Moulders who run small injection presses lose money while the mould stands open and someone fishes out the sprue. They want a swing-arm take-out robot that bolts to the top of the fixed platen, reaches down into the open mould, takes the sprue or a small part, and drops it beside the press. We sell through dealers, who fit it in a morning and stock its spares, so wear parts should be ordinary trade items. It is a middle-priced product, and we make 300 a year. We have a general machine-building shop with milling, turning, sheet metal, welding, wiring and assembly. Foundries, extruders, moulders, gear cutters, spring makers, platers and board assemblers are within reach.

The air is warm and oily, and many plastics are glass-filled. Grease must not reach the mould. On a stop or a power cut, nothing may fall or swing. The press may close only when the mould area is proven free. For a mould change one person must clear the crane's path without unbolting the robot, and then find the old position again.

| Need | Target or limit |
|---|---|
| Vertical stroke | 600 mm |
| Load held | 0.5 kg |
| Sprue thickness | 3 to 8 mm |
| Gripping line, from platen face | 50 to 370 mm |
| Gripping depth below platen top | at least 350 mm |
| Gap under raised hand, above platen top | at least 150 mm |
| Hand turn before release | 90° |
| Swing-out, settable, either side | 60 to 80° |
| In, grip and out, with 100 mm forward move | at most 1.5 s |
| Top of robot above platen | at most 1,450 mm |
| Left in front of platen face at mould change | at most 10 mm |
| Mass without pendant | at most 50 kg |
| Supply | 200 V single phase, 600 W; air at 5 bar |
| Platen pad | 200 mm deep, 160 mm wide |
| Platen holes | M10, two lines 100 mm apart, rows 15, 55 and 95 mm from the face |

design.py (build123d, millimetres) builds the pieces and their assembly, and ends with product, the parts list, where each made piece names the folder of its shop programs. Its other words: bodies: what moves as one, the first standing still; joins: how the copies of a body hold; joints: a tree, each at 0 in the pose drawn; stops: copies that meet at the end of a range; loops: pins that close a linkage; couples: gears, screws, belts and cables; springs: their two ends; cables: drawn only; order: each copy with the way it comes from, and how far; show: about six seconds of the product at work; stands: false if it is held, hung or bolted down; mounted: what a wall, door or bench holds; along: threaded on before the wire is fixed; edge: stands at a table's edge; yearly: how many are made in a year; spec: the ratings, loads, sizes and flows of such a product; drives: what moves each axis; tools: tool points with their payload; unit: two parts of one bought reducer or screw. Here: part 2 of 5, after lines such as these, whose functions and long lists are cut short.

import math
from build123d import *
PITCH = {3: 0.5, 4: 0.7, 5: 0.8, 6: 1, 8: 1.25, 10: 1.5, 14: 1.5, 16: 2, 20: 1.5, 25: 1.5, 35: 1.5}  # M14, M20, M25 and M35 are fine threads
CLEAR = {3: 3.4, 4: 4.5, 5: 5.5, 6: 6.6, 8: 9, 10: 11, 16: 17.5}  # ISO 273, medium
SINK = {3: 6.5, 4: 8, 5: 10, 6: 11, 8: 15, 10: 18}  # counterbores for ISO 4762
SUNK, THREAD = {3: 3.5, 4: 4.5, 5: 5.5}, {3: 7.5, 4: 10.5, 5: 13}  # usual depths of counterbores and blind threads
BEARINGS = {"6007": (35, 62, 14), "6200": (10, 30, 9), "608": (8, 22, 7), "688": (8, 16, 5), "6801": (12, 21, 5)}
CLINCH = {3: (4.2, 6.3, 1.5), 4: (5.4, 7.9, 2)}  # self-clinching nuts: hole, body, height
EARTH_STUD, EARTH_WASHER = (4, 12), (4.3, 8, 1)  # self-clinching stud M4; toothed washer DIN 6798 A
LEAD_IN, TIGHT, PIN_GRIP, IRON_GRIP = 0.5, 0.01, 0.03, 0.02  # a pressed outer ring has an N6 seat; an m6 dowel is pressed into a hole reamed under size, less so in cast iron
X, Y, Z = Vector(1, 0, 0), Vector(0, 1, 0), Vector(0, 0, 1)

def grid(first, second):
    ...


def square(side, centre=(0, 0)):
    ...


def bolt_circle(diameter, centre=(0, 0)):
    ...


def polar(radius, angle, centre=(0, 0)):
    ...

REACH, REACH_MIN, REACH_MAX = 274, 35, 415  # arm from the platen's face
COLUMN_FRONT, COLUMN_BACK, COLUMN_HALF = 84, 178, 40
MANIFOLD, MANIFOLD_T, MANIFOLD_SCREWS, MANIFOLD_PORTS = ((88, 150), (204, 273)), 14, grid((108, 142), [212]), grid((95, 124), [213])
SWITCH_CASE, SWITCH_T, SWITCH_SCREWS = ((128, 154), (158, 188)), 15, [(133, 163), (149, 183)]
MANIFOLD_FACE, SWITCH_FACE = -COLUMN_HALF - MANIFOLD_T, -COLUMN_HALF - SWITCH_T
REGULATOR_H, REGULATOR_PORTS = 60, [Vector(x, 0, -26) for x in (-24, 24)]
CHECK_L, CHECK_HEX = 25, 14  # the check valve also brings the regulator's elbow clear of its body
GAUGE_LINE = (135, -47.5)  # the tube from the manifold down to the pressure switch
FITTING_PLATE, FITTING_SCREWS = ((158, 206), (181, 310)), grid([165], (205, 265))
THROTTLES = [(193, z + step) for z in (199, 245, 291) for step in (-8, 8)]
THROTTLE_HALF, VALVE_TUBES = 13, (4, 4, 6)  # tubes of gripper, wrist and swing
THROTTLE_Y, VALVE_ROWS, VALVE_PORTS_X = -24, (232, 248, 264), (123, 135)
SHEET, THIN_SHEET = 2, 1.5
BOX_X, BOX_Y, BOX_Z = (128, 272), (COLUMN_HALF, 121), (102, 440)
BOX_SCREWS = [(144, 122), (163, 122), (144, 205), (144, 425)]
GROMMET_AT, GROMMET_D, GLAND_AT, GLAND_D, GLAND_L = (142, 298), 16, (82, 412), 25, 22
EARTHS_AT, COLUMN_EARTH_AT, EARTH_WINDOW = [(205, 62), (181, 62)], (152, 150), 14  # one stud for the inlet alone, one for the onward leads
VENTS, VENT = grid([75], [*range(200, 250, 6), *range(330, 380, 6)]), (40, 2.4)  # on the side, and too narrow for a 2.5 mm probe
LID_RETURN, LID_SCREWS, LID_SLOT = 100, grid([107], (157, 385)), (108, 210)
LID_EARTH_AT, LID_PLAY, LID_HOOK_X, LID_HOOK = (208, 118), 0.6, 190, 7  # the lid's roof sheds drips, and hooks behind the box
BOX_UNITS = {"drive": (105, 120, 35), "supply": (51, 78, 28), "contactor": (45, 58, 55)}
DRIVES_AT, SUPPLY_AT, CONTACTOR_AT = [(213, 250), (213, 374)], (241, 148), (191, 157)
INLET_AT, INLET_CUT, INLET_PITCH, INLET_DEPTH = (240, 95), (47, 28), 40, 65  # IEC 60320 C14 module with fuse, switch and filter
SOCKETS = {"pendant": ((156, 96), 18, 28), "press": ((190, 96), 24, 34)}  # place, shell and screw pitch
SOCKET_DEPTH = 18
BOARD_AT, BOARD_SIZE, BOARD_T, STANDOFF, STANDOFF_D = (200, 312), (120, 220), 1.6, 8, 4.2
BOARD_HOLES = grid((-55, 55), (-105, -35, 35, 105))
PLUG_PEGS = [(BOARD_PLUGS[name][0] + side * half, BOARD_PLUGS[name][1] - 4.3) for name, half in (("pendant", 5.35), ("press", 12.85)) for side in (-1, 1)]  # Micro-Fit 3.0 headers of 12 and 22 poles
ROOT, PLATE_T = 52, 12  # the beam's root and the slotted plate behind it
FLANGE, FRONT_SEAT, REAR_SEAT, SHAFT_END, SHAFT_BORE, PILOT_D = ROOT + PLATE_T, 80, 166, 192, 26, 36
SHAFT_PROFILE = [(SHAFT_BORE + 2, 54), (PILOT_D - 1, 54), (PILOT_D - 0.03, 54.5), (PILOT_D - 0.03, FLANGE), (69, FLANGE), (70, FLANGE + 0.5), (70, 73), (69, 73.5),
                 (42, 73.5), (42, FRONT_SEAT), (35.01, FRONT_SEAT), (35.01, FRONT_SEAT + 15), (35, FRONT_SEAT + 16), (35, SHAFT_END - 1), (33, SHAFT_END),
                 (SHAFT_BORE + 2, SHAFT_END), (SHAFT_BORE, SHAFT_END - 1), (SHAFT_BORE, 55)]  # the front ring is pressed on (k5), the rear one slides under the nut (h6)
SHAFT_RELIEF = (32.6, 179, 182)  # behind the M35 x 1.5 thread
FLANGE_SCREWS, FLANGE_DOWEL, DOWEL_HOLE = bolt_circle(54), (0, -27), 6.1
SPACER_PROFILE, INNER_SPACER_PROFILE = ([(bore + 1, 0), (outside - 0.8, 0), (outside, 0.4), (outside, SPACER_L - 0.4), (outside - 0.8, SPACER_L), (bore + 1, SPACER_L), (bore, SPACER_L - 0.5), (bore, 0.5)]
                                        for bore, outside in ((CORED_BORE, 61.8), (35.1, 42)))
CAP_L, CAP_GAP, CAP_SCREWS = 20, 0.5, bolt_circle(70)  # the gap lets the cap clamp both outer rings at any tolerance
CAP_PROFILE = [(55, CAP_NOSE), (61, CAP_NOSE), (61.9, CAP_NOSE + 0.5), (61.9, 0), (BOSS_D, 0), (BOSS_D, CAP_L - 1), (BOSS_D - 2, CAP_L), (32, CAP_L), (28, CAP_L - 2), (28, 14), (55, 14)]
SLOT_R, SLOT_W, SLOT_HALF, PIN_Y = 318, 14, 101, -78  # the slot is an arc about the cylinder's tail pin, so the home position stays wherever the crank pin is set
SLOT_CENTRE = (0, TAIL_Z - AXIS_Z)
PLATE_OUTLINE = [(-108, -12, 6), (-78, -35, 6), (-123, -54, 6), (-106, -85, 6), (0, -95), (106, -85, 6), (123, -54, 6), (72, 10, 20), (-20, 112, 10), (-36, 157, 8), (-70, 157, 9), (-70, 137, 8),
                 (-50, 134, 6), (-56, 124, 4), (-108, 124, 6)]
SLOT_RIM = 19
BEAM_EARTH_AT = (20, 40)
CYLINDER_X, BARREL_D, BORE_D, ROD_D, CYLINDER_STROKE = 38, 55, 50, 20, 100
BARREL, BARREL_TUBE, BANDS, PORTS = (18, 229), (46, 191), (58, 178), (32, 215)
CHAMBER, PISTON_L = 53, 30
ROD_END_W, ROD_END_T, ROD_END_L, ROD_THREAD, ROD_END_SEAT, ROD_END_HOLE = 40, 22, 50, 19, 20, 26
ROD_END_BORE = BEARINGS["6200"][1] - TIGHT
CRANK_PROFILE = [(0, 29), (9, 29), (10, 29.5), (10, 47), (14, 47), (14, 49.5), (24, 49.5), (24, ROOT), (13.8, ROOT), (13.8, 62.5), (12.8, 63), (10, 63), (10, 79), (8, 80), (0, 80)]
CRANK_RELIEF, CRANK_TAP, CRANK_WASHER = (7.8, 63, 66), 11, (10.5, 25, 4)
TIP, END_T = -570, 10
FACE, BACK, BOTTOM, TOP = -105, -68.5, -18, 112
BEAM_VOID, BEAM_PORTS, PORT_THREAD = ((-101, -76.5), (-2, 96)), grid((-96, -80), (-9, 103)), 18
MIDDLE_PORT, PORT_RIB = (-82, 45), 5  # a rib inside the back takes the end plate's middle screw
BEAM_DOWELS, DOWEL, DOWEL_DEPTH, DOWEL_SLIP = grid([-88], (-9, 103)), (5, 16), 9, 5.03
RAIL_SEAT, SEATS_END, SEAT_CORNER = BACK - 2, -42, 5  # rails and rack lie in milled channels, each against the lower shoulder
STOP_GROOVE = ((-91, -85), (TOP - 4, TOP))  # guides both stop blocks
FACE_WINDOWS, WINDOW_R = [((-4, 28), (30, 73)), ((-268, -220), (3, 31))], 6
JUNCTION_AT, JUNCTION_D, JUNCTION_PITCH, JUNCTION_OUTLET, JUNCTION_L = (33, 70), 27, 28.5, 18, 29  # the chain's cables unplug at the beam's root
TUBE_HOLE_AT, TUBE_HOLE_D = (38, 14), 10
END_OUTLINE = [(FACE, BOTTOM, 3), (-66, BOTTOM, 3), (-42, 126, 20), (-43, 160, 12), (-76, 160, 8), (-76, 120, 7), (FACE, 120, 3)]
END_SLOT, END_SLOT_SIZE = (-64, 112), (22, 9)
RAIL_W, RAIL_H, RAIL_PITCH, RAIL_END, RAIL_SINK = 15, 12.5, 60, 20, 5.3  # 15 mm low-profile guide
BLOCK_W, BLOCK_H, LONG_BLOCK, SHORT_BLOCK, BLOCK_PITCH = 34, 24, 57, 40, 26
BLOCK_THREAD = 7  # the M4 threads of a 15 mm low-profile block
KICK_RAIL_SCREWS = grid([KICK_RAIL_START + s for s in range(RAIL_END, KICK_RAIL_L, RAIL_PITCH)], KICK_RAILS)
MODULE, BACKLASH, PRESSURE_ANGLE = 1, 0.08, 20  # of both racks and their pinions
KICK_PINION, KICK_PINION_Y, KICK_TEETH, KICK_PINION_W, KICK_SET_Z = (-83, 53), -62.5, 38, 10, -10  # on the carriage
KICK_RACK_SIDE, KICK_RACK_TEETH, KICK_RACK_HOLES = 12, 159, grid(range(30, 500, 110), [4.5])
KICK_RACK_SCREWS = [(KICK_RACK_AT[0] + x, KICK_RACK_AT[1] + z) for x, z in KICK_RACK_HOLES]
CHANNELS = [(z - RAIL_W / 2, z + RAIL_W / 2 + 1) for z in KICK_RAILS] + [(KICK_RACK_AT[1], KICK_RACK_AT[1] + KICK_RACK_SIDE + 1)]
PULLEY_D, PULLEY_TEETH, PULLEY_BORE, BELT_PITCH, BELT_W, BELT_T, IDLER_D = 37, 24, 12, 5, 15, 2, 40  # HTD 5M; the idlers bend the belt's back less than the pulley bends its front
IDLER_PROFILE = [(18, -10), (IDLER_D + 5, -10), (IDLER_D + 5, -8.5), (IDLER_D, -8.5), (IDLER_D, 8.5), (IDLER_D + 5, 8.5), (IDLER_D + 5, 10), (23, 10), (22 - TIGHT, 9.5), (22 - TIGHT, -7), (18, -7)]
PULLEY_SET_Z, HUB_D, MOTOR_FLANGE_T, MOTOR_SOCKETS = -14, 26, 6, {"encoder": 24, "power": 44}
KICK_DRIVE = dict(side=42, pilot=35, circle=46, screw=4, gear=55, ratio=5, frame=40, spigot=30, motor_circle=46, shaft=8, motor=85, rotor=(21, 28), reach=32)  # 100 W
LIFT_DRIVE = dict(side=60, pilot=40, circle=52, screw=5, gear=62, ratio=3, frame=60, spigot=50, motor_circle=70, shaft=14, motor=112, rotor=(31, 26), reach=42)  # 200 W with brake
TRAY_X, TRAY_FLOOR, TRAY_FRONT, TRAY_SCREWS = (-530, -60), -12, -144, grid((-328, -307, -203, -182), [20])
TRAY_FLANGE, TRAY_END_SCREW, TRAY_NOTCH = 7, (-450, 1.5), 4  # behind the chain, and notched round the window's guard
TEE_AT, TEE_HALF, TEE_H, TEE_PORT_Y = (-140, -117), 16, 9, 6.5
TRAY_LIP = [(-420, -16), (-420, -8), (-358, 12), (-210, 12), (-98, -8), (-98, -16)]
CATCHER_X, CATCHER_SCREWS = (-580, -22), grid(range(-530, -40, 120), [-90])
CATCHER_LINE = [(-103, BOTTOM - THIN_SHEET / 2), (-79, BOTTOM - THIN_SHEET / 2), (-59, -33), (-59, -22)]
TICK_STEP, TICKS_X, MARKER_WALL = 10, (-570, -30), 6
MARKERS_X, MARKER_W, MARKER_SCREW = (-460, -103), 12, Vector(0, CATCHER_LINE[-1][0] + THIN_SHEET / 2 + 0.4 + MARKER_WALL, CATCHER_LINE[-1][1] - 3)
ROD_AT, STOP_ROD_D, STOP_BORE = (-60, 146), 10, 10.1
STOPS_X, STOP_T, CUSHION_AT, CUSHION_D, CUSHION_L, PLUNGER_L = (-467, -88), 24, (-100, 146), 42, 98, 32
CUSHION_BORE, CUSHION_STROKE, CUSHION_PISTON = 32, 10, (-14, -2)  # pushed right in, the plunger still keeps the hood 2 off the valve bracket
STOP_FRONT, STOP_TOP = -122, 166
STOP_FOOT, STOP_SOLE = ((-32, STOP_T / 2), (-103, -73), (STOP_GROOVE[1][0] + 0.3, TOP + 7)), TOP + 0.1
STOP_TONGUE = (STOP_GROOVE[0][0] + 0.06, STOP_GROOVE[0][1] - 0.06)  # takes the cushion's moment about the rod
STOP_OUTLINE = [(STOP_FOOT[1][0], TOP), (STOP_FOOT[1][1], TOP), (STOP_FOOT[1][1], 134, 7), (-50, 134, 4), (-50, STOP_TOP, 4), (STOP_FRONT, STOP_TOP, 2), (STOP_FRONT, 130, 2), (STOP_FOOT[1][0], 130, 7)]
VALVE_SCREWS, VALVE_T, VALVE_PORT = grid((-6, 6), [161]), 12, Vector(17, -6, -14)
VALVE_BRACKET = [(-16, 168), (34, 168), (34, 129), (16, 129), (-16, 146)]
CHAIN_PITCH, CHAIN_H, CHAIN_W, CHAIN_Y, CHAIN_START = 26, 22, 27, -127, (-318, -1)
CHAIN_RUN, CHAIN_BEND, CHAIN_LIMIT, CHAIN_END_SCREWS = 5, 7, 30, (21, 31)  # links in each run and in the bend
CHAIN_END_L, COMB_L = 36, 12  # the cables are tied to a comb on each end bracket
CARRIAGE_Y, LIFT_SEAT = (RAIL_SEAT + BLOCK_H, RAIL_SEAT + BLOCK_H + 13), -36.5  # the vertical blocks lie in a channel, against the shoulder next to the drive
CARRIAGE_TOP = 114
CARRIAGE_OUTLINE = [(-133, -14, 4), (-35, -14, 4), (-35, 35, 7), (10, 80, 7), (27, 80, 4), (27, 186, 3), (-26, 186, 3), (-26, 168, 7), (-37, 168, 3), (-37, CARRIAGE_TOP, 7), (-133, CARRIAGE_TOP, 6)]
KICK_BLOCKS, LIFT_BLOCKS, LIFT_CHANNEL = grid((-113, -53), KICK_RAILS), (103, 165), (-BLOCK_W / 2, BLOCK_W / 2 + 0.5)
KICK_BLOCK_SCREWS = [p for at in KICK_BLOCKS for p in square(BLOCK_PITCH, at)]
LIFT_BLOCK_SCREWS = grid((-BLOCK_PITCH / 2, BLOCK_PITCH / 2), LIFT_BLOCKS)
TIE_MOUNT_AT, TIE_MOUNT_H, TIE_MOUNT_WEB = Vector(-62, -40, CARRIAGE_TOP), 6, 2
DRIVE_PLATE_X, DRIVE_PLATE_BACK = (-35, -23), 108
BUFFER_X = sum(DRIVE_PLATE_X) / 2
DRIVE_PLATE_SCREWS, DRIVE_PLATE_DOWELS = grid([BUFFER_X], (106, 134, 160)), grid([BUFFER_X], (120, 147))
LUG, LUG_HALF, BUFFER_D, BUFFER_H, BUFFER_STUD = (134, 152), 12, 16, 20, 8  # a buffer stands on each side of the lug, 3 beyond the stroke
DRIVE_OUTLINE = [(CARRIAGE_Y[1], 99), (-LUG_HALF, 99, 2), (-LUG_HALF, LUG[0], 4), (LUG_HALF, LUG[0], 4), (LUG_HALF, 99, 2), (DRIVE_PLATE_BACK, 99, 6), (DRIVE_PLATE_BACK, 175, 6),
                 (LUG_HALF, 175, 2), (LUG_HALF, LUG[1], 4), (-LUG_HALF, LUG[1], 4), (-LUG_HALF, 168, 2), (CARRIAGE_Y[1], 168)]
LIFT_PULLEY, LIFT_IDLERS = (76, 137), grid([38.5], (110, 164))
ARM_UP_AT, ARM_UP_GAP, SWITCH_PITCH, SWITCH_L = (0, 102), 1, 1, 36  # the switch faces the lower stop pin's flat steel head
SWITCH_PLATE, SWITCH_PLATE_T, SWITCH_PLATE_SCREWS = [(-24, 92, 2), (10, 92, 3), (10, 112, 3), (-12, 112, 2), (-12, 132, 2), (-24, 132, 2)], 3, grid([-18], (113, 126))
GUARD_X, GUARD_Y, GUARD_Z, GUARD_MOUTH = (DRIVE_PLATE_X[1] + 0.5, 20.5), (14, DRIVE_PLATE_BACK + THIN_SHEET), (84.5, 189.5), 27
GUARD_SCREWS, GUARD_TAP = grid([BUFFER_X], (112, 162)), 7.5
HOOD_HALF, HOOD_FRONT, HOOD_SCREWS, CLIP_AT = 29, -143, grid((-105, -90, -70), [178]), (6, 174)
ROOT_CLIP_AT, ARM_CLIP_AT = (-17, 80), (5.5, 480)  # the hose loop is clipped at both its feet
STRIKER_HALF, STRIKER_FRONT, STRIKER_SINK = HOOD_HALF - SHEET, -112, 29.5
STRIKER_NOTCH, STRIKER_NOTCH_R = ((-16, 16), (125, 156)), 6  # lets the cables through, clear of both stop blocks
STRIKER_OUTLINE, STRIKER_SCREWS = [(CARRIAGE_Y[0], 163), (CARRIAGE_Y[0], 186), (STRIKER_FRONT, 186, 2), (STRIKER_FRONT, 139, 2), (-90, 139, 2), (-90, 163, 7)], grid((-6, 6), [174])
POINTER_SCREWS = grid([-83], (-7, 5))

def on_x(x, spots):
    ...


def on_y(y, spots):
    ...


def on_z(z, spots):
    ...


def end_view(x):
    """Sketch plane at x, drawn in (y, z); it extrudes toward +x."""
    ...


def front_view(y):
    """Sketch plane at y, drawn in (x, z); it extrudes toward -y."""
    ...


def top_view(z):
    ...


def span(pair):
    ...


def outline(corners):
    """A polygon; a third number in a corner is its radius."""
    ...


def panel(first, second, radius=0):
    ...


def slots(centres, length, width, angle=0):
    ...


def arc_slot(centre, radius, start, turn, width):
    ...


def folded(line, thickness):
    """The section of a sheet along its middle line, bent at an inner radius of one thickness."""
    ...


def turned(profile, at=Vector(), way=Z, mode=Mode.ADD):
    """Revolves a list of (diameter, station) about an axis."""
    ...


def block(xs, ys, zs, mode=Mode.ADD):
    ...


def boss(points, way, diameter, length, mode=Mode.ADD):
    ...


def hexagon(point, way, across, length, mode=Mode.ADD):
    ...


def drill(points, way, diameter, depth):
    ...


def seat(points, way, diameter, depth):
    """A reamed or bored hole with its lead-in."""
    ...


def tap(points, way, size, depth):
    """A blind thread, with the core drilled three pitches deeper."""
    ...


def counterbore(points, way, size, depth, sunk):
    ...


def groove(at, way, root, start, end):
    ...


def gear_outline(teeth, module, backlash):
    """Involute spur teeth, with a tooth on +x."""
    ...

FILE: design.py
def make_regulator():
    """Body of the filter-regulator with knob and gauge; the origin is its mounting shoulder."""
    with BuildPart() as body:
        extrude(panel((-21, 21), (-21, 21), 6), -REGULATOR_H)
        turned([(0, 0), (28, 0), (28, 9), (26, 9), (25, 42), (22, 44), (0, 44)])
        drill(on_z(44, [polar(13.4, angle) for angle in range(0, 360, 30)]), -Z, 3, 30)  # flutes of the knob
        drill([Z * -REGULATOR_H], Z, 34, 8)
        extrude(front_view(-21) * panel((-14, 14), (-44, -16), 3), 9)
        drill([Vector(0, -30, -30)], Y, 22, 1)
        boss(REGULATOR_PORTS[:1], X, 20, span(REGULATOR_PORTS).X)
        drill(REGULATOR_PORTS[:1], X, 10, span(REGULATOR_PORTS).X)
    return body.part


def make_filter_bowl():
    with BuildPart() as bowl:
        turned([(34, 7), (34, 0), (38, 0), (37, -42), (32, -48), (0, -48), (0, -45), (31, -45), (33, -41), (33, -3), (20, -3), (20, -22), (27, -25), (0, -25), (0, 7)])
        for angle in range(0, 360, 60):  # slits of the guard
            extrude(Rot(0, 0, angle - 20) * (front_view(-17.6) * slots([(0, -22)], 35, 3, 90)), 3, mode=Mode.SUBTRACT)
    return bowl.part


def make_air_inlet():
    with BuildPart() as inlet:
        boss([Vector()], -X, 10, 7)
        block((0, 16), (-7, 7), (-8, 7))
        turned([(4, -8), (12, -8), (12, -20), (7, -22), (7, -34), (9, -36), (7, -50), (4, -50)], X * 9)
        drill([X * -7], X, 3, 16)
        drill([X * 9], -Z, 4, 10)
    return inlet.part


def make_check_valve():
    """The origin is its shoulder on the regulator; the poppet is inside."""
    with BuildPart() as valve:
        boss([Vector()], -Z, 10, 7)
        hexagon(Vector(), Z, CHECK_HEX, CHECK_L)
        drill([Z * CHECK_L], -Z, 10, 8)
        drill([Z * -7], Z, 5, 7 + CHECK_L)
    return valve.part


def make_manifold():
    with BuildPart() as manifold:
        extrude(front_view(-COLUMN_HALF) * panel(*MANIFOLD, 2), MANIFOLD_T)
        drill(on_y(-COLUMN_HALF, MANIFOLD_SCREWS), -Y, CLEAR[4], MANIFOLD_T)
        drill(on_y(MANIFOLD_FACE, MANIFOLD_PORTS), Y, 10, 8)
        for row, tube in zip(VALVE_ROWS, VALVE_TUBES):
            drill(on_y(-COLUMN_HALF, grid(VALVE_PORTS_X, [row])), -Y, tube, 8)
        drill(on_z(MANIFOLD[1][0], [GAUGE_LINE]), Z, 4, 8)
    return manifold.part


def make_solenoid_valve(coils):
    """The coils lie side by side at one end, each with a button that works it by hand."""
    with BuildPart() as valve:
        extrude(end_view(76) * panel((-16, 0), (-7.5, 7.5), 1.5), 18)
        extrude(end_view(94) * panel((-18, 0), (-7, 7), 1.5), 32)
        extrude(end_view(126) * panel((-15, 0), (-7.5, 7.5), 1.5), 26)
        boss(on_y(-15, [(131, 6 * k - 3 * (coils - 1)) for k in range(coils)]), -Y, 5, 2)
        block((138, 149), (-21, -15), (-2 - 2 * coils, 2 + 2 * coils))
    return valve.part


def make_silencer():
    with BuildPart() as silencer:
        turned([(5, -7), (10, -7), (10, 0), (15, 0), (15, 8), (19, 9), (19, 42), (16, 44), (0, 44), (0, 36), (5, 36)])
        for station in range(18, 36, 5):
            groove(Vector(), Z, 17, station, station + 2)
    return silencer.part


def make_pressure_switch():
    with BuildPart() as switch:
        extrude(front_view(-COLUMN_HALF) * panel(*SWITCH_CASE, 3), SWITCH_T)
        drill(on_y(-COLUMN_HALF, SWITCH_SCREWS), -Y, CLEAR[3], SWITCH_T)
        drill(on_z(SWITCH_CASE[1][1], [GAUGE_LINE]), -Z, 4, 8)
    return switch.part


def make_fitting_plate():
    with BuildPart() as plate:
        extrude(front_view(-COLUMN_HALF) * panel(*FITTING_PLATE, 3), SHEET)
        drill(on_y(-COLUMN_HALF, FITTING_SCREWS), -Y, CLEAR[4], SHEET)
        drill(on_y(-COLUMN_HALF, THROTTLES), -Y, 8.2, SHEET)
    return plate.part


def make_speed_controller(tube):
    with BuildPart() as body:
        turned([(0, -24), (13, -24), (13, 0), (8, 0), (8, 7), (4, 7), (4, 9), (7.5, 9), (7.5, 14), (0, 14)])
        mouth = Vector(-THROTTLE_HALF, 0, -COLUMN_HALF - THROTTLE_Y)
        boss([mouth], X, 11, 2 * THROTTLE_HALF)
        drill([mouth], X, tube, 2 * THROTTLE_HALF)
    return body.part


# ---------------------------------------------------------------- Control box
def unit_screws(kind, at):
    return grid([at[0]], (at[1] - BOX_UNITS[kind][1] / 2 + 5, at[1] + BOX_UNITS[kind][1] / 2 - 5))


UNIT_SCREWS = [p for at in DRIVES_AT for p in unit_screws("drive", at)] + unit_screws("supply", SUPPLY_AT) + unit_screws("contactor", CONTACTOR_AT)
SOCKET_SCREWS = [(x, y + side * pitch / 2) for (x, y), _, pitch in (*SOCKETS.values(), (INLET_AT, 0, INLET_PITCH)) for side in (-1, 1)]
INLET_OPENING = [(at - size / 2, at + size / 2) for at, size in zip(INLET_AT, INLET_CUT)]
STANDOFFS = [(BOARD_AT[0] + x, BOARD_AT[1] + z) for x, z in BOARD_HOLES]


def make_control_box():
    (left, right), (back, mouth), (low, high), half, relief, seam = BOX_X, BOX_Y, BOX_Z, SHEET / 2, 2 * SHEET + 0.2, 0.4
    with BuildPart() as box:
        extrude(top_view(low + relief) * folded([(left + half, mouth), (left + half, back + half), (right - half, back + half), (right - half, mouth)], SHEET), high - low - 2 * relief)
        extrude(end_view(left + relief) * folded([(mouth, low + half), (back + half, low + half), (back + half, high - half), (mouth, high - half)], SHEET), right - left - 2 * relief)
        for xs in ((left, left + SHEET), (right - SHEET, right)):  # all four walls run on beside their bends, and close the corners to a seam
            block(xs, (back + relief + seam, mouth), (low + seam, high - seam))
            drill(on_x(xs[0], LID_SCREWS), X, CLINCH[4][0], SHEET)
        for zs in ((low, low + SHEET), (high - SHEET, high)):
            block((left + SHEET + seam, right - SHEET - seam), (back + relief + seam, mouth), zs)
        drill(on_y(back, BOX_SCREWS), Y, CLEAR[5], SHEET)
        drill(on_y(back, UNIT_SCREWS), Y, CLINCH[4][0], SHEET)
        drill(on_y(back, [GROMMET_AT]), Y, GROMMET_D, SHEET)
        drill(on_y(back, [COLUMN_EARTH_AT]), Y, EARTH_WINDOW, SHEET)
        drill(on_z(low, EARTHS_AT), Z, EARTH_STUD[0], SHEET)
        drill(on_x(right, [GLAND_AT]), -X, GLAND_D + 0.5, SHEET)
        extrude(end_view(right) * slots(VENTS, *VENT), -SHEET, mode=Mode.SUBTRACT)
        for at, shell, _ in SOCKETS.values():
            drill(on_z(low, [at]), Z, shell + 0.5, SHEET)
        extrude(top_view(low) * panel(*INLET_OPENING, 1), SHEET, mode=Mode.SUBTRACT)
        drill(on_z(low, SOCKET_SCREWS), Z, CLINCH[3][0], SHEET)
    return box.part


def make_box_lid():
    """With its screws out it hangs on the box by its roof; it is lifted off."""
    half, relief = THIN_SHEET / 2, 2 * THIN_SHEET + 1
    left, right, face = BOX_X[0] - 0.2 - half, BOX_X[1] + 0.2 + half, BOX_Y[1] + LID_PLAY + half
    roof, hook = BOX_Z[1] + LID_PLAY + half, BOX_Y[0] - LID_PLAY - half
    with BuildPart() as lid:
        extrude(top_view(BOX_Z[0]) * folded([(left, LID_RETURN), (left, face), (right, face), (right, LID_RETURN)], THIN_SHEET), roof - relief - BOX_Z[0])
        extrude(end_view(left + relief) * folded([(face, BOX_Z[0]), (face, roof), (LID_RETURN, roof)], THIN_SHEET), right - left - 2 * relief)
        block((left - half, right + half), (hook + relief, face - relief), (roof - half, roof + half))
        extrude(end_view(LID_HOOK_X) * folded([(LID_RETURN, roof), (hook, roof), (hook, BOX_Z[1] - LID_HOOK)], THIN_SHEET), right + half - LID_HOOK_X)
        drill(on_x(left - 1, LID_SCREWS), X, CLEAR[4], right - left + 2)
        extrude(end_view(left - 1) * slots([LID_SLOT], 34, 3, 90), right - left + 2, mode=Mode.SUBTRACT)
        drill(on_y(face - 1, STANDOFFS), Y, STANDOFF_D, 2)
        drill(on_y(face - 1, [LID_EARTH_AT]), Y, EARTH_STUD[0], 2)
    return lid.part


def make_box_unit(kind):
    """A drive, supply or contactor lying on its mounting plate, with its terminal strip."""
    wide, high, deep = BOX_UNITS[kind]
    with BuildPart() as unit:
        block((-wide / 2, wide / 2), (0, 2), (-high / 2, high / 2))
        extrude(front_view(2) * panel((-wide / 2, wide / 2), (10 - high / 2, high / 2 - 10), 2), 8 - deep)
        block((4 - wide / 2, 16 - wide / 2), (deep - 6, deep), (14 - high / 2, high / 2 - 14))
        for x in range(-wide // 2 + 24, wide // 2 - 4, 8):
            block((x, x + 3), (deep - 10, deep - 6), (14 - high / 2, high / 2 - 14), Mode.SUBTRACT)
        drill(on_y(0, unit_screws(kind, (0, 0))), Y, CLEAR[4], 2)
    return unit.part


def make_mains_inlet():
    """From -x: the mouth for a C13 plug, the fuse drawer and the rocker."""
    wide, deep = (size / 2 - 0.2 for size in INLET_CUT)
    with BuildPart() as inlet:
        extrude(outline([(-29, -16, 3), (0, -INLET_PITCH / 2 - 5.5, 12), (29, -16, 3), (29, 16, 3), (0, INLET_PITCH / 2 + 5.5, 12), (-29, 16, 3)]), -3)
        extrude(panel((-wide, wide), (-deep, deep), 2), INLET_DEPTH)
        extrude(top_view(-3) * outline([(-21.5, -7), (-16.5, -12.2), (-5, -12.2, 2), (-5, 12.2, 2), (-16.5, 12.2), (-21.5, 7)]), 17, mode=Mode.SUBTRACT)
        for xs, high in (((-3, 5), 1), ((8, 21), 4)):
            extrude(top_view(-3) * panel(xs, (-10, 10), 1), -high)
        drill(on_z(0, grid([0], (-INLET_PITCH / 2, INLET_PITCH / 2))), -Z, CLEAR[3], 3)
    return inlet.part


def make_panel_socket(shell, pitch):
    with BuildPart() as socket:
        extrude(slots([(0, 0)], pitch + 10, shell + 4, 90), -3)
        turned([(0, SOCKET_DEPTH), (shell, SOCKET_DEPTH), (shell, -12), (shell - 3, -12), (shell - 3, -4), (0, -4)])
        drill(on_z(0, grid([0], (-pitch / 2, pitch / 2))), -Z, CLEAR[3], 3)
    return socket.part


def make_grommet(hole):
    with BuildPart() as grommet:
        turned([(hole - 5, -2), (hole + 3, -2), (hole + 3, 0), (hole, 0), (hole, SHEET), (hole + 5, SHEET), (hole + 3, SHEET + 3), (hole - 5, SHEET + 3)])
    return grommet.part


def make_cable_gland():
    with BuildPart() as gland:
        turned([(0, -6), (GLAND_D, -6), (GLAND_D, 0), (27, 0), (27, GLAND_L - 4), (22, GLAND_L), (0, GLAND_L)])
        for station, length in ((0, 4), (7, 8)):
            hexagon(Z * station, Z, 29, length)
        drill([Z * GLAND_L], -Z, 19, 2 * GLAND_L)
    return gland.part


def make_control_board():
    with BuildPart() as board:
        extrude(panel((-BOARD_SIZE[0] / 2, BOARD_SIZE[0] / 2), (-BOARD_SIZE[1] / 2, BOARD_SIZE[1] / 2)), BOARD_T)
        drill(on_z(0, BOARD_HOLES), Z, 3.2, BOARD_T)
        drill(on_z(0, PLUG_PEGS), Z, 3, BOARD_T)
    return board.part


# ---------------------------------------------------------------- Swing
def make_swing_shaft():
    with BuildPart() as shaft:
        turned(SHAFT_PROFILE, way=X)
        groove(Vector(), X, *SHAFT_RELIEF)
        drill(on_x(FLANGE, FLANGE_SCREWS), X, 8, 10)
        drill(on_x(FLANGE, [FLANGE_DOWEL]), X, 6 - PIN_GRIP, 10)
    return shaft.part


def make_shaft_grommet():
    with BuildPart() as grommet:
        turned([(SHAFT_BORE - 3, -12), (SHAFT_BORE, -12), (SHAFT_BORE, 0), (SHAFT_BORE + 5, 0), (SHAFT_BORE + 5, 1.5), (SHAFT_BORE, 1.5), (SHAFT_BORE - 3, -2)])
    return grommet.part


def make_bearing_spacer():
    with BuildPart() as spacer:
        turned(SPACER_PROFILE)
    return spacer.part


def make_inner_spacer():
    with BuildPart() as spacer:
        turned(INNER_SPACER_PROFILE)
    return spacer.part


def make_bearing_cap():
    with BuildPart() as cap:
        turned(CAP_PROFILE)
        drill(on_z(0, CAP_SCREWS), Z, CLEAR[4], CAP_L)
    return cap.part


def make_slotted_plate():
    half = math.degrees(math.asin(SLOT_HALF / SLOT_R))
    with BuildPart() as plate:
        extrude(end_view(ROOT) * outline(PLATE_OUTLINE), PLATE_T)
        drill(on_x(ROOT, [SLOT_CENTRE]), X, 2 * (SLOT_R - SLOT_RIM), PLATE_T)
        extrude(end_view(ROOT) * arc_slot(SLOT_CENTRE, SLOT_R, 90 - half, 2 * half, SLOT_W), PLATE_T, mode=Mode.SUBTRACT)
        seat([X * FLANGE], -X, PILOT_D, PLATE_T)
        drill(on_x(ROOT, [FLANGE_DOWEL]), X, DOWEL_HOLE, PLATE_T)
        for spots, size in ((FLANGE_SCREWS, 8), (BEAM_PORTS, 6), ([ROD_AT], 5)):
            drill(on_x(ROOT, spots), X, CLEAR[size], PLATE_T)
        drill(on_x(ROOT, BEAM_DOWELS), X, DOWEL_SLIP, PLATE_T)
        drill(on_x(ROOT, [BEAM_EARTH_AT]), X, 4, PLATE_T)
        tap(on_x(ROOT, [ROOT_CLIP_AT]), X, 3, THREAD[3])
    return plate.part


def make_crank_pin():
    with BuildPart() as pin:
        turned(CRANK_PROFILE, way=X)
        groove(Vector(), X, *CRANK_RELIEF)
        tap([X * CRANK_PROFILE[0][1]], X, 5, CRANK_TAP)
    return pin.part


def make_rod_end():
    half = ROD_END_W / 2
    with BuildPart() as end:
        extrude(end_view(-ROD_END_T / 2) * outline([(-half, -ROD_END_L, 2), (half, -ROD_END_L, 2), (half, half, 12), (-half, half, 12)]), ROD_END_T)
        seat([X * -ROD_END_T / 2], X, ROD_END_BORE, ROD_END_SEAT)
        drill([X * -ROD_END_T / 2], X, ROD_END_HOLE, ROD_END_T)
        tap([Z * -ROD_END_L], Z, 14, ROD_THREAD + 3)
    return end.part


def make_cylinder_barrel():
    """The origin is the tail pin."""
    (start, end), (low, high) = BARREL, BARREL_TUBE
    with BuildPart() as barrel:
        turned([(0, start), (BARREL_D - 3, start), (BARREL_D, start + 1.5), (BARREL_D, low), (BARREL_D - 1.5, low), (BARREL_D - 1.5, high), (BARREL_D, high),
                (BARREL_D, end - 1.5), (BARREL_D - 3, end), (30, end), (30, end + 3), (0, end + 3)])
        extrude(end_view(-9.8) * outline([(-15, start), (-12, -12, 11), (12, -12, 11), (15, start)]), 19.6)
        drill([X * -10], X, 12, 20)
        drill([Z * CHAMBER], Z, BORE_D, CYLINDER_STROKE + PISTON_L)
        drill([Z * CHAMBER], Z, ROD_D + 0.1, end)
        for station in PORTS:
            boss([Vector(0, -BARREL_D / 2 + 3, station)], -Y, 17, 3.5)
            drill([Vector(0, -BARREL_D / 2 - 0.5, station)], Y, 10, 9)
            boss([Vector(*polar(BARREL_D / 2 - 2, 225), station)], Vector(*polar(1, 225)), 9, 5)  # cushion screws
        drill([Vector(-BARREL_D / 2, 0, PORTS[1] - 4)], X, 15, 3)
    return barrel.part


def make_cylinder_rod():
    """The origin is the crank pin."""
    piston, shoulder = CHAMBER - SLOT_R, -ROD_END_L - 12
    with BuildPart() as rod:
        turned([(0, piston), (BORE_D - 0.1, piston), (BORE_D - 0.1, piston + PISTON_L), (ROD_D, piston + PISTON_L), (ROD_D, shoulder), (14, shoulder), (14, ROD_THREAD - ROD_END_L), (0, ROD_THREAD - ROD_END_L)])
    return rod.part


def make_switch_band():
    with BuildPart() as band:
        turned([(BARREL_D - 1.5, -4), (BARREL_D, -4), (BARREL_D, 4), (BARREL_D - 1.5, 4)])
    return band.part


def make_cylinder_switch():
    with BuildPart() as switch:
        extrude(front_view(-BARREL_D / 2) * panel((-6, 6), (-14, 14), 3), 9)
    return switch.part


# ---------------------------------------------------------------- Beam
def beam_section():
    (y, z), inside = MIDDLE_PORT, BEAM_VOID[0][1]
    with BuildSketch() as section:
        add(panel((FACE, BACK), (BOTTOM, TOP), 2))
        add(panel(*BEAM_VOID, 3), mode=Mode.SUBTRACT)
        add(outline([(inside, z - PORT_RIB), (inside, z + PORT_RIB), (y - PORT_RIB, z + PORT_RIB, 4), (y - PORT_RIB, z - PORT_RIB, 4)]))
        for ports, size in ((BEAM_PORTS, 6), ([MIDDLE_PORT], 5)):
            with Locations(*ports):
                Circle((size - PITCH[size]) / 2, mode=Mode.SUBTRACT)
    return section.sketch


def beam_seat(zs):
    return panel((TIP - 2 * SEAT_CORNER, SEATS_END), zs, SEAT_CORNER)


JUNCTION_SCREWS = square(JUNCTION_PITCH, JUNCTION_AT)


def make_beam():
    back_wall, face_wall = BACK - BEAM_VOID[0][1], BEAM_VOID[0][0] - FACE
    with BuildPart() as beam:
        extrude(end_view(TIP) * beam_section(), ROOT - TIP)
        extrude(end_view(TIP) * panel(*STOP_GROOVE), ROOT - TIP, mode=Mode.SUBTRACT)
        for zs in CHANNELS:
            extrude(front_view(BACK) * beam_seat(zs), BACK - RAIL_SEAT, mode=Mode.SUBTRACT)
        drill(on_x(ROOT, BEAM_PORTS), -X, 6, PORT_THREAD)
        drill(on_x(ROOT, BEAM_DOWELS), -X, DOWEL[0] - PIN_GRIP, DOWEL_DEPTH + 2)
        drill(on_x(TIP, BEAM_PORTS[:2]), X, 6, PORT_THREAD)
        drill(on_x(TIP, [MIDDLE_PORT]), X, 5, THREAD[5])
        for window in FACE_WINDOWS:
            extrude(front_view(FACE) * panel(*window, WINDOW_R), -face_wall, mode=Mode.SUBTRACT)
        for spots, size in ((KICK_RAIL_SCREWS + KICK_RACK_SCREWS, 4), (JUNCTION_SCREWS, 3), ([JUNCTION_AT], JUNCTION_D), ([TUBE_HOLE_AT], TUBE_HOLE_D)):
            drill(on_y(BACK, spots), -Y, size, back_wall + 3)
        drill(on_y(FACE, [*TRAY_SCREWS, TRAY_END_SCREW]), Y, 4, face_wall + 1)
        tap(on_z(BOTTOM, CATCHER_SCREWS), Z, 4, THREAD[4])
    return beam.part


def make_junction_socket():
    """Its cables leave sideways, inside the beam."""
    half = JUNCTION_PITCH / 2 + 3.5
    with BuildPart() as socket:
        extrude(panel((-half, half), (-half, half), 3), 3)
        turned([(0, -JUNCTION_OUTLET - 8), (JUNCTION_D - 0.5, -JUNCTION_OUTLET - 8), (JUNCTION_D - 0.5, 0), (GLAND_D, 0), (GLAND_D, 13), (0, 13)])
        drill(on_z(0, square(JUNCTION_PITCH)), Z, CLEAR[3], 3)
    return socket.part


def make_junction_plug():
    with BuildPart() as plug:
        turned([(0, 13), (GLAND_D, 13), (GLAND_D, 5), (32, 5), (32, 18), (27, 20), (22, JUNCTION_L), (0, JUNCTION_L)])
    return plug.part


def make_end_plate():
    with BuildPart() as plate:
        extrude(end_view(TIP - END_T) * outline(END_OUTLINE), END_T)
        extrude(end_view(TIP - END_T) * slots([END_SLOT], *END_SLOT_SIZE, 90), END_T, mode=Mode.SUBTRACT)
        drill(on_x(TIP, BEAM_PORTS[:2]), -X, CLEAR[6], END_T)
        drill(on_x(TIP, [ROD_AT, MIDDLE_PORT]), -X, CLEAR[5], END_T)
    return plate.part


def rail_section(play=0):
    half = RAIL_W / 2 + play
    side = [(half, -play), (half, 5), (half - 1.8, 6.5), (half - 1.8, 8), (half, 9.5), (half, RAIL_H - 1), (half - 1, RAIL_H + play)]
    return outline(side + [(-y, z) for y, z in side[::-1]])


def make_rail(length):
    with BuildPart() as rail:
        extrude(end_view(0) * rail_section(), length)
        screws = on_z(RAIL_H, grid(range(RAIL_END, length, RAIL_PITCH), [0]))
        drill(screws, -Z, CLEAR[4], RAIL_H)
        drill(screws, -Z, 7.5, RAIL_SINK)
    return rail.part


def block_holes(length):
    return square(BLOCK_PITCH) if length == LONG_BLOCK else grid([0], (-BLOCK_PITCH / 2, BLOCK_PITCH / 2))


def make_guide_block(length):
    with BuildPart() as guide:
        block((8 - length / 2, length / 2 - 8), (-BLOCK_W / 2, BLOCK_W / 2), (4.5, BLOCK_H))
        extrude(end_view(-length / 2) * panel((0.5 - BLOCK_W / 2, BLOCK_W / 2 - 0.5), (4.5, BLOCK_H - 0.6), 2), length)  # end caps with wipers
        extrude(end_view(-length / 2) * rail_section(0.03), length, mode=Mode.SUBTRACT)
        drill(on_z(BLOCK_H, block_holes(length)), -Z, 4, BLOCK_THREAD)
    return guide.part


def keyed_bore(low, high, set_screw):
    """For a gearbox's shaft, with a set screw over its key."""
    drill([Z * low], Z, PULLEY_BORE, high - low)
    block((0, 7.8), (-2, 2), (low, high), Mode.SUBTRACT)
    drill([Z * set_screw], X, 4, HUB_D / 2)

def make_pulley():
    """The hub is toward -z."""
    with BuildPart() as pulley:
        Cylinder(PULLEY_D / 2, 17)
        with PolarLocations(PULLEY_D / 2 - 0.6, PULLEY_TEETH):
            Cylinder(1.55, 17, mode=Mode.SUBTRACT)
        boss([Z * 8.5, Z * -9.5], Z, 43, 1)
        boss([Z * -9.5], -Z, HUB_D, 9)
        keyed_bore(-20, 10, PULLEY_SET_Z)
    return pulley.part


def make_kick_pinion():
    """The hub is toward -z."""
    half = KICK_PINION_W / 2
    with BuildPart() as pinion:
        extrude(top_view(-half) * gear_outline(KICK_TEETH, MODULE, BACKLASH), KICK_PINION_W)
        boss([Z * -half], -Z, HUB_D, KICK_PINION_W)
        keyed_bore(-3 * half, half, KICK_SET_Z)
    return pinion.part


def make_kick_rack():
    """It runs along +x with its teeth up, and its seat is at y = 0."""
    pitch, slope, line = math.pi * MODULE, math.tan(math.radians(PRESSURE_ANGLE)), KICK_RACK_SIDE - MODULE
    flank = lambda rise: (pitch / 4 - BACKLASH / 2 - rise * slope, line + rise)
    root, tip, length = flank(-1.25 * MODULE), flank(MODULE), KICK_RACK_TEETH * pitch
    teeth = [((k + 0.5) * pitch + side * half, z) for k in range(KICK_RACK_TEETH) for side, (half, z) in ((-1, root), (-1, tip), (1, tip), (1, root))]
    with BuildPart() as rack:
        extrude(front_view(0) * outline([(0, 0), (0, root[1]), *teeth, (length, root[1]), (length, 0)]), -KICK_RACK_SIDE)
        drill(on_y(0, KICK_RACK_HOLES), Y, CLEAR[4], KICK_RACK_SIDE)
    return rack.part


def clamp_screw_at(shaft, gear, **_):
    return Vector(shaft / 2 + 3, 3.5, 12 - gear)


def make_gearbox(side, pilot, circle, screw, gear, spigot, motor_circle, shaft, **_):
    with BuildPart() as housing:
        for start, length in ((0, 14), (20 - gear, 20)):
            extrude(top_view(start) * panel((-side / 2, side / 2), (-side / 2, side / 2), 4), -length)
        boss([Z * -14], -Z, side - 1, gear - 34)
        boss([Vector()], Z, pilot - 0.03, 4)
        drill([Z * 4], -Z, PULLEY_BORE + 0.1, 12)
        drill([Z * -8], -Z, 0.6 * side, gear)
        drill([Z * -gear], Z, spigot, 4)
        drill(on_z(0, bolt_circle(circle)), -Z, screw, 12)
        drill(on_z(-gear, bolt_circle(motor_circle)), Z, screw, 13)
        drill([clamp_screw_at(shaft, gear)], Y, 7, side)
    return housing.part


def make_gearbox_output(side, reach, **_):
    with BuildPart() as shaft:
        turned([(0, -22), (0.6 * side - 0.2, -22), (0.6 * side - 0.2, -8.1), (PULLEY_BORE, -8.1), (PULLEY_BORE, reach - 0.5), (PULLEY_BORE - 1, reach), (0, reach)])
        block((0, 7.5), (-2, 2), (reach - 26, reach - 2))  # DIN 6885 key, 4 x 4
    return shaft.part


def make_gearbox_input(side, gear, shaft, **_):
    with BuildPart() as hub:
        turned([(0, -22.1), (0.6 * side - 0.2, -22.1), (0.6 * side - 0.2, 5 - gear), (shaft, 5 - gear), (shaft, 26 - gear), (0, 26 - gear)])
        block((0, side), (-0.6, 0.6), (-gear, 24 - gear), Mode.SUBTRACT)  # slit clamping hub
        head = clamp_screw_at(shaft, gear)
        drill([head], Y, 6, side)
        drill([head], -Y, CLEAR[3], head.Y)
        drill([head], -Y, 3, side)
    return hub.part


def make_servo(frame, spigot, motor_circle, screw, shaft, motor, rotor, **_):
    half = frame / 2
    with BuildPart() as stator:
        extrude(panel((-half, half), (-half, half), 3), 20 - motor)
        drill(on_z(-MOTOR_FLANGE_T, bolt_circle(motor_circle)), -Z, SINK[screw] + 2, motor)
        drill(on_z(0, bolt_circle(motor_circle)), -Z, CLEAR[screw], MOTOR_FLANGE_T)
        boss([Vector()], Z, spigot - 0.03, 3)
        turned([(0, 20 - motor), (frame - 4, 20 - motor), (frame - 4, 2 - motor), (frame - 8, -motor), (0, -motor)])  # encoder
        for station in MOTOR_SOCKETS.values():
            block((-8, 8), (-half - 9, -half), (station - motor, station - motor + 14))
        drill([Z * 3], -Z, shaft + 0.1, motor - 12)
        drill([Z * -14], -Z, rotor[0] + 1, rotor[1] + 0.2)
    return stator.part


def make_servo_rotor(shaft, motor, rotor, **_):
    with BuildPart() as spindle:
        boss([Z * 25], -Z, shaft, motor + 9)
        boss([Z * -14.1], -Z, *rotor)
    return spindle.part


def make_idler():
    with BuildPart() as idler:
        turned(IDLER_PROFILE)
    return idler.part


LONG_SPACER = -DRIVE_PLATE_X[1] - BEARINGS["608"][2]
LONG_SPACER_PROFILE = [(8.2, 0), (16.4, 0), (17, 0.3), (17, LONG_SPACER - 1.3), (16.4, LONG_SPACER - 1), (12, LONG_SPACER - 1), (12, LONG_SPACER), (8.2, LONG_SPACER)]


def make_long_spacer():
    """A broad foot for the aluminium, and a nose for the bearing's inner ring."""
    with BuildPart() as spacer:
        turned(LONG_SPACER_PROFILE)
    return spacer.part


TRAY_CHAIN_SCREWS = [(CHAIN_START[0] + s, CHAIN_Y) for s in CHAIN_END_SCREWS]


def make_chain_tray():
    half, floor = SHEET / 2, TRAY_FLOOR - SHEET / 2
    with BuildPart() as tray:
        extrude(end_view(TRAY_LIP[0][0]) * folded([(TRAY_FRONT + half, 14), (TRAY_FRONT + half, floor), (FACE - 8, floor)], SHEET), TRAY_LIP[-1][0] - TRAY_LIP[0][0])
        extrude(front_view(FACE) * outline(TRAY_LIP), 40, mode=Mode.INTERSECT)
        extrude(top_view(TRAY_FLOOR) * panel(TRAY_X, (TRAY_FRONT + 2 * SHEET + 1, FACE - 2 * SHEET - 1), 2), -SHEET)
        for first, second in (TRAY_SCREWS[:2], TRAY_SCREWS[2:]):
            extrude(end_view(first[0] - 9) * folded([(FACE - 8, floor), (FACE - half, floor), (FACE - half, first[1] + 7)], SHEET), second[0] - first[0] + 18)
        extrude(end_view(TRAY_X[0]) * folded([(FACE - 8, floor), (FACE - half, floor), (FACE - half, TRAY_FLANGE)], SHEET), TRAY_SCREWS[-1][0] - TRAY_X[0])
        extrude(front_view(FACE) * panel(*[(low - TRAY_NOTCH, high + TRAY_NOTCH) for low, high in FACE_WINDOWS[1]], WINDOW_R), SHEET, mode=Mode.SUBTRACT)
        drill(on_y(FACE, [*TRAY_SCREWS, TRAY_END_SCREW]), -Y, CLEAR[4], SHEET)
        drill(on_z(TRAY_FLOOR, TRAY_CHAIN_SCREWS), -Z, CLEAR[3], SHEET)
        drill(on_z(TRAY_FLOOR, [TEE_AT]), -Z, CLINCH[3][0], SHEET)
    return tray.part


def make_tube_tee():
    with BuildPart() as tee:
        extrude(panel((-TEE_HALF, TEE_HALF), (-11, 11), 3), TEE_H)
        drill([Vector(-TEE_HALF, TEE_PORT_Y, TEE_H / 2)], X, 6, 2 * TEE_HALF)
        drill([Vector(-TEE_HALF, -TEE_PORT_Y, TEE_H / 2)], X, 4, 9)
        drill([Vector()], Z, CLEAR[3], TEE_H)
    return tee.part


def scale_plane():
    """The sloping underside of the grease catcher, from its lower edge up."""
    (y0, z0), (y1, z1) = CATCHER_LINE[2], CATCHER_LINE[1]
    up = Vector(0, y1 - y0, z1 - z0).normalized()
    return Plane(Vector(0, y0, z0), x_dir=X, z_dir=X.cross(up)).offset(THIN_SHEET / 2)


def scale_ticks():
    """Start and end of each tick on the scale's plane: every fifth is longer."""
    return [((x, 7), (x, 13 if k % 5 else 19)) for k, x in enumerate(range(TICKS_X[0], TICKS_X[1] + 1, TICK_STEP))]


def make_grease_catcher(ticks=True):
    with BuildPart() as catcher:
        extrude(end_view(CATCHER_X[0]) * folded(CATCHER_LINE, THIN_SHEET), span(CATCHER_X))
        drill(on_z(BOTTOM, CATCHER_SCREWS), -Z, CLEAR[4], THIN_SHEET)
        if ticks:
            with BuildSketch(scale_plane()):
                for (x, start), (_, end) in scale_ticks():
                    with Locations((x, (start + end) / 2)):
                        Rectangle(0.2, end - start)
            extrude(amount=-0.3, mode=Mode.SUBTRACT)
    return catcher.part


def make_marker():
    """Hooks over the catcher's lip and points at the scale."""
    lip, top = CATCHER_LINE[-1]
    inner, outer = lip - THIN_SHEET / 2, lip + THIN_SHEET / 2 + 0.4
    with BuildPart() as marker:
        extrude(end_view(-MARKER_W / 2) * outline([(inner - 2.2, top - 5), (inner, top - 5), (inner, top), (outer, top), (outer, top - 11.6), (outer - 5, top - 11.6), (lip - 9, top - 7.2), (lip - 10.2, top - 8.9),
                                                   (outer - 5, top - 14.4), (outer + MARKER_WALL, top - 14.4, 2), (outer + MARKER_WALL, top + 2.2, 1), (inner - 2.2, top + 2.2, 1)]), MARKER_W)
        drill([MARKER_SCREW], -Y, 3, MARKER_WALL)
    return marker.part


def make_stop_rod():
    with BuildPart() as rod:
        boss([Vector()], X, STOP_ROD_D, ROOT - TIP)
        tap([Vector()], X, 5, THREAD[5])
        tap([X * (ROOT - TIP)], -X, 5, THREAD[5])
    return rod.part


def make_stop_block(tongue=True):
    (back, front), sides, (low, high) = STOP_FOOT
    with BuildPart() as stop:
        extrude(end_view(-STOP_T / 2) * outline(STOP_OUTLINE), STOP_T)
        block((back, front), sides, (low, high))
        if tongue:
            for ys in zip(sides, STOP_TONGUE):
                block((back, front), ys, (low, STOP_SOLE), Mode.SUBTRACT)
        drill(on_x(-STOP_T / 2, [CUSHION_AT]), X, 20, STOP_T)
        seat(on_x(-STOP_T / 2, [ROD_AT]), X, STOP_BORE, STOP_T)
        drill([Vector(0, ROD_AT[0], STOP_TOP)], -Z, 5, STOP_TOP - ROD_AT[1])
        tap(on_y(STOP_FRONT, VALVE_SCREWS), Y, 3, THREAD[3])
    return stop.part


def make_air_cushion():
    """The origin is its shoulder; the plunger points to +z."""
    low, high = CUSHION_PISTON
    with BuildPart() as cushion:
        turned([(0, -CUSHION_L), (CUSHION_D - 3, -CUSHION_L), (CUSHION_D, 1.5 - CUSHION_L), (CUSHION_D, -26), (CUSHION_D - 1.5, -25), (CUSHION_D, -24), (CUSHION_D, 0), (20, 0), (20, STOP_T), (0, STOP_T)])
        drill([Z * high], -Z, CUSHION_BORE, high - low + CUSHION_STROKE)
        drill([Z * high], Z, 10, STOP_T - high)
    return cushion.part


def make_cushion_plunger():
    (low, high), tip = CUSHION_PISTON, STOP_T + PLUNGER_L
    with BuildPart() as plunger:
        turned([(0, low), (CUSHION_BORE - 0.1, low), (CUSHION_BORE - 0.1, high), (9.9, high), (9.9, tip - 8), (16, tip - 8), (16, tip - 1), (14, tip), (0, tip)])
    return plunger.part


def make_front_valve_bracket():
    face, (inner, _) = STOP_FRONT - SHEET / 2, VALVE_BRACKET[1]
    with BuildPart() as bracket:
        extrude(top_view(120) * folded([(VALVE_BRACKET[0][0], face), (inner - 3, face), (inner - 3, face + 12)], SHEET), 60)
        extrude(front_view(-100) * outline(VALVE_BRACKET), 40, mode=Mode.INTERSECT)
        drill(on_y(face + 1, VALVE_SCREWS), -Y, CLEAR[3], SHEET)
    return bracket.part


def make_rear_valve_bracket():
    with BuildPart() as bracket:
        add(make_front_valve_bracket())
        mirror(about=Plane.YZ, mode=Mode.REPLACE)
    return bracket.part


def make_cushion_valve():
    """Needle valve with a push-in tee under it; the origin is the middle of its back."""
    with BuildPart() as valve:
        extrude(front_view(0) * panel((-18, 18), (-8, 9), 1.5), VALVE_T)
        block((-5, 5), (-10, -2), (-13, -8))
        boss([VALVE_PORT], -X, 10, 2 * VALVE_PORT.X)
        drill([VALVE_PORT], -X, 6, 2 * VALVE_PORT.X)
        drill(on_y(0, [(x, 0) for x, _ in VALVE_SCREWS]), -Y, CLEAR[3], VALVE_T)
        boss([Vector(-18, -6, 1)], -X, 8, 9)
    return valve.part


# ---------------------------------------------------------------- Cable chain
def chain_cheeks(outer, pin, toward, length):
    """The pair of side plates that is centred on one pin, from there toward the link's other end."""
    half, y = CHAIN_H / 2, CHAIN_W / 2 - (0 if outer else 2.1)
    for side in (y, 1.9 - y):
        extrude(front_view(side) * panel(sorted((pin, pin + toward * length)), (-half, half)), 1.9)
        boss([Vector(pin, side, 0)], -Y, CHAIN_H, 1.9)


def chain_link_end(outer, pin, toward, length):
    chain_cheeks(outer, pin, toward, length)
    for side in (1, -1):
        if outer:
            drill([Vector(pin, side * (CHAIN_W / 2 - 2), 0)], Y * side, 6.1, 2)
        else:
            boss([Vector(pin, side * (CHAIN_W / 2 - 2.2), 0)], Y * side, 6, 1.6)


def chain_frame(start, end):
    block((start, end), (-CHAIN_W / 2, CHAIN_W / 2), (-CHAIN_H / 2, CHAIN_H / 2))
    block((start, end), (4 - CHAIN_W / 2, CHAIN_W / 2 - 4), (2 - CHAIN_H / 2, CHAIN_H / 2 - 2), Mode.SUBTRACT)


def make_chain_link():
    with BuildPart() as link:
        chain_link_end(True, 0, 1, CHAIN_PITCH - 7)
        drill([Vector(CHAIN_PITCH, -CHAIN_W / 2, 0)], Y, CHAIN_H + 0.6, CHAIN_W)
        with BuildPart():
            chain_link_end(False, CHAIN_PITCH, -1, CHAIN_PITCH - 7)
            drill([Vector(0, -CHAIN_W / 2, 0)], Y, CHAIN_H + 0.6, CHAIN_W)
        chain_frame(CHAIN_H / 2 + 0.4, CHAIN_PITCH - CHAIN_H / 2 - 0.4)
        for z in (CHAIN_H / 2 - 2, -CHAIN_H / 2):
            block((7, CHAIN_PITCH - 7), (4 - CHAIN_W / 2, CHAIN_W / 2 - 4), (z, z + 2))
    return link.part


def make_chain_end(outer):
    """Runs from its pin toward +x; its foot, with two threaded inserts, is toward -z."""
    foot = -CHAIN_H / 2
    with BuildPart() as end:
        chain_link_end(outer, 0, 1, 14)
        chain_frame(14, CHAIN_END_L)
        block((14, CHAIN_END_L), (-CHAIN_W / 2, CHAIN_W / 2), (foot, foot + 4.5))
        for y in (-4, 0, 4):  # the comb's teeth, each with a barb that keeps the tie on
            block((CHAIN_END_L, CHAIN_END_L + COMB_L), (y - 1.4, y + 1.4), (foot + 2.5, foot + 4.5))
            block((CHAIN_END_L + COMB_L - 2, CHAIN_END_L + COMB_L), (y - 1.4, y + 1.4), (foot + 0.5, foot + 2.5))
        drill(on_z(foot, grid(CHAIN_END_SCREWS, [0])), Z, 3, 4.5)
    return end.part


def chain_bends(lying=CHAIN_RUN):
    """The bend at each pin, from the fixed end on, when so many links lie in the tray."""
    step = 180 / CHAIN_BEND
    return [step / 2 if k in (lying, lying + CHAIN_BEND) else step * (lying < k < lying + CHAIN_BEND) for k in range(2 * CHAIN_RUN + CHAIN_BEND)]


CHAIN_HEADINGS = [180 - sum(chain_bends()[:k + 1]) for k in range(len(chain_bends()))]
CHAIN_PINS = [CHAIN_START]
for heading in CHAIN_HEADINGS:
    CHAIN_PINS.append(polar(CHAIN_PITCH, heading, CHAIN_PINS[-1]))
CHAIN_TOP = CHAIN_PINS[-1][1] + CHAIN_H / 2
HOOD_TAB_SCREWS = [(CHAIN_PINS[-1][0] + REACH + s, CHAIN_Y) for s in CHAIN_END_SCREWS]


# ---------------------------------------------------------------- Carriage
def make_carriage_plate():
    (front, back), thick = CARRIAGE_Y, span(CARRIAGE_Y)
    with BuildPart() as plate:
        extrude(front_view(back) * outline(CARRIAGE_OUTLINE), thick)
        block(LIFT_CHANNEL, (LIFT_SEAT, back), (0, 2 * CARRIAGE_TOP), Mode.SUBTRACT)
        seat(on_y(back, [KICK_PINION]), -Y, KICK_DRIVE["pilot"], thick)
        drill(on_y(back, KICK_BLOCK_SCREWS + bolt_circle(KICK_DRIVE["circle"], KICK_PINION)), -Y, CLEAR[4], thick)
        counterbore(on_y(front, LIFT_BLOCK_SCREWS), Y, 4, thick, SUNK[4])
        counterbore(on_y(front, DRIVE_PLATE_SCREWS), Y, 5, thick, SUNK[5])
        drill(on_y(front, DRIVE_PLATE_DOWELS), Y, DOWEL_SLIP, thick)
        drill(on_y(front, STRIKER_SCREWS), Y, 5, thick)
        drill(on_y(front, POINTER_SCREWS), Y, 3, thick)
        tap([TIE_MOUNT_AT], -Z, 3, THREAD[3])
    return plate.part


def make_tie_mount():
    """The cables lie along x in its saddle."""
    with BuildPart() as mount:
        extrude(panel((-4.5, 4.5), (-6, 6), 1.5), TIE_MOUNT_H)
        drill([Z * TIE_MOUNT_H], -Z, SINK[3], TIE_MOUNT_H - TIE_MOUNT_WEB)
        drill([Vector()], Z, CLEAR[3], TIE_MOUNT_WEB)
        block((-1.5, 1.5), (-6, 6), (TIE_MOUNT_H - 2.2, TIE_MOUNT_H), Mode.SUBTRACT)
    return mount.part


def make_drive_plate():
    face, thick = DRIVE_PLATE_X[0], span(DRIVE_PLATE_X)
    with BuildPart() as plate:
        extrude(end_view(face) * outline(DRIVE_OUTLINE), thick)
        seat(on_x(face, [LIFT_PULLEY]), X, LIFT_DRIVE["pilot"], thick)
        drill(on_x(face, bolt_circle(LIFT_DRIVE["circle"], LIFT_PULLEY)), X, CLEAR[5], thick)
        drill(on_x(face, LIFT_IDLERS), X, 8, thick)
        drill(on_x(face, SWITCH_PLATE_SCREWS), X, 3, thick)
        drill([Vector(BUFFER_X, 0, LUG[0])], Z, 5, span(LUG))
        tap(on_y(CARRIAGE_Y[1], DRIVE_PLATE_SCREWS), Y, 5, THREAD[5] + 1)
        drill(on_y(CARRIAGE_Y[1], DRIVE_PLATE_DOWELS), Y, DOWEL[0] - PIN_GRIP, DOWEL_DEPTH + 2)
        tap(on_y(DRIVE_PLATE_BACK, GUARD_SCREWS), -Y, 4, GUARD_TAP)
    return plate.part


def make_buffer():
    """It stands on z = 0, and is struck on its steel cap: 8 J from full speed take about 8 of its 20 mm."""
    with BuildPart() as buffer:
        turned([(0, -BUFFER_STUD), (4, -BUFFER_STUD), (5, 0.5 - BUFFER_STUD), (5, 0), (BUFFER_D, 0), (BUFFER_D, 1.5), (BUFFER_D - 1, 3), (BUFFER_D - 1, BUFFER_H - 3.5), (BUFFER_D, BUFFER_H - 2),
                (BUFFER_D, BUFFER_H), (0, BUFFER_H)])
    return buffer.part


def make_switch_plate():
    face = DRIVE_PLATE_X[0] - SWITCH_PLATE_T
    with BuildPart() as plate:
        extrude(end_view(face) * outline(SWITCH_PLATE), SWITCH_PLATE_T)
        drill(on_x(face, [ARM_UP_AT]), X, 8.2, SWITCH_PLATE_T)
        drill(on_x(face, SWITCH_PLATE_SCREWS), X, CLEAR[3], SWITCH_PLATE_T)
    return plate.part


def make_pulley_guard():
    """Shuts in the vertical pulley and both idlers; the drive plate is its other side."""
    (near, side), (front, back), (low, high), half, relief = GUARD_X, GUARD_Y, GUARD_Z, THIN_SHEET / 2, 2 * THIN_SHEET + 1
    with BuildPart() as guard:
        extrude(top_view(low + relief) * folded([(side - half, front), (side - half, back - half), (DRIVE_PLATE_X[0], back - half)], THIN_SHEET), high - low - 2 * relief)
        extrude(front_view(back - relief) * folded([(near, low + half), (side - half, low + half), (side - half, high - half), (near, high - half)], THIN_SHEET), back - relief - GUARD_MOUTH)
        drill(on_y(back, GUARD_SCREWS), -Y, CLEAR[4], THIN_SHEET)
    return guard.part


def make_proximity_switch():
    with BuildPart() as switch:
        turned([(0, 0), (8, 0), (8, SWITCH_L - 6), (5, SWITCH_L - 6), (5, SWITCH_L), (0, SWITCH_L)])
    return switch.part


def make_striker():
    with BuildPart() as striker:
        extrude(end_view(-STRIKER_HALF) * outline(STRIKER_OUTLINE), 2 * STRIKER_HALF)
        extrude(front_view(CARRIAGE_Y[0]) * panel(*STRIKER_NOTCH, STRIKER_NOTCH_R), CARRIAGE_Y[0] - STRIKER_FRONT, mode=Mode.SUBTRACT)
        counterbore(on_y(STRIKER_FRONT, STRIKER_SCREWS), Y, 5, CARRIAGE_Y[0] - STRIKER_FRONT, STRIKER_SINK)
        tap(on_x(-STRIKER_HALF, HOOD_SCREWS), X, 4, THREAD[4])
        tap(on_x(STRIKER_HALF, HOOD_SCREWS[:2]), -X, 4, THREAD[4])
    return striker.part
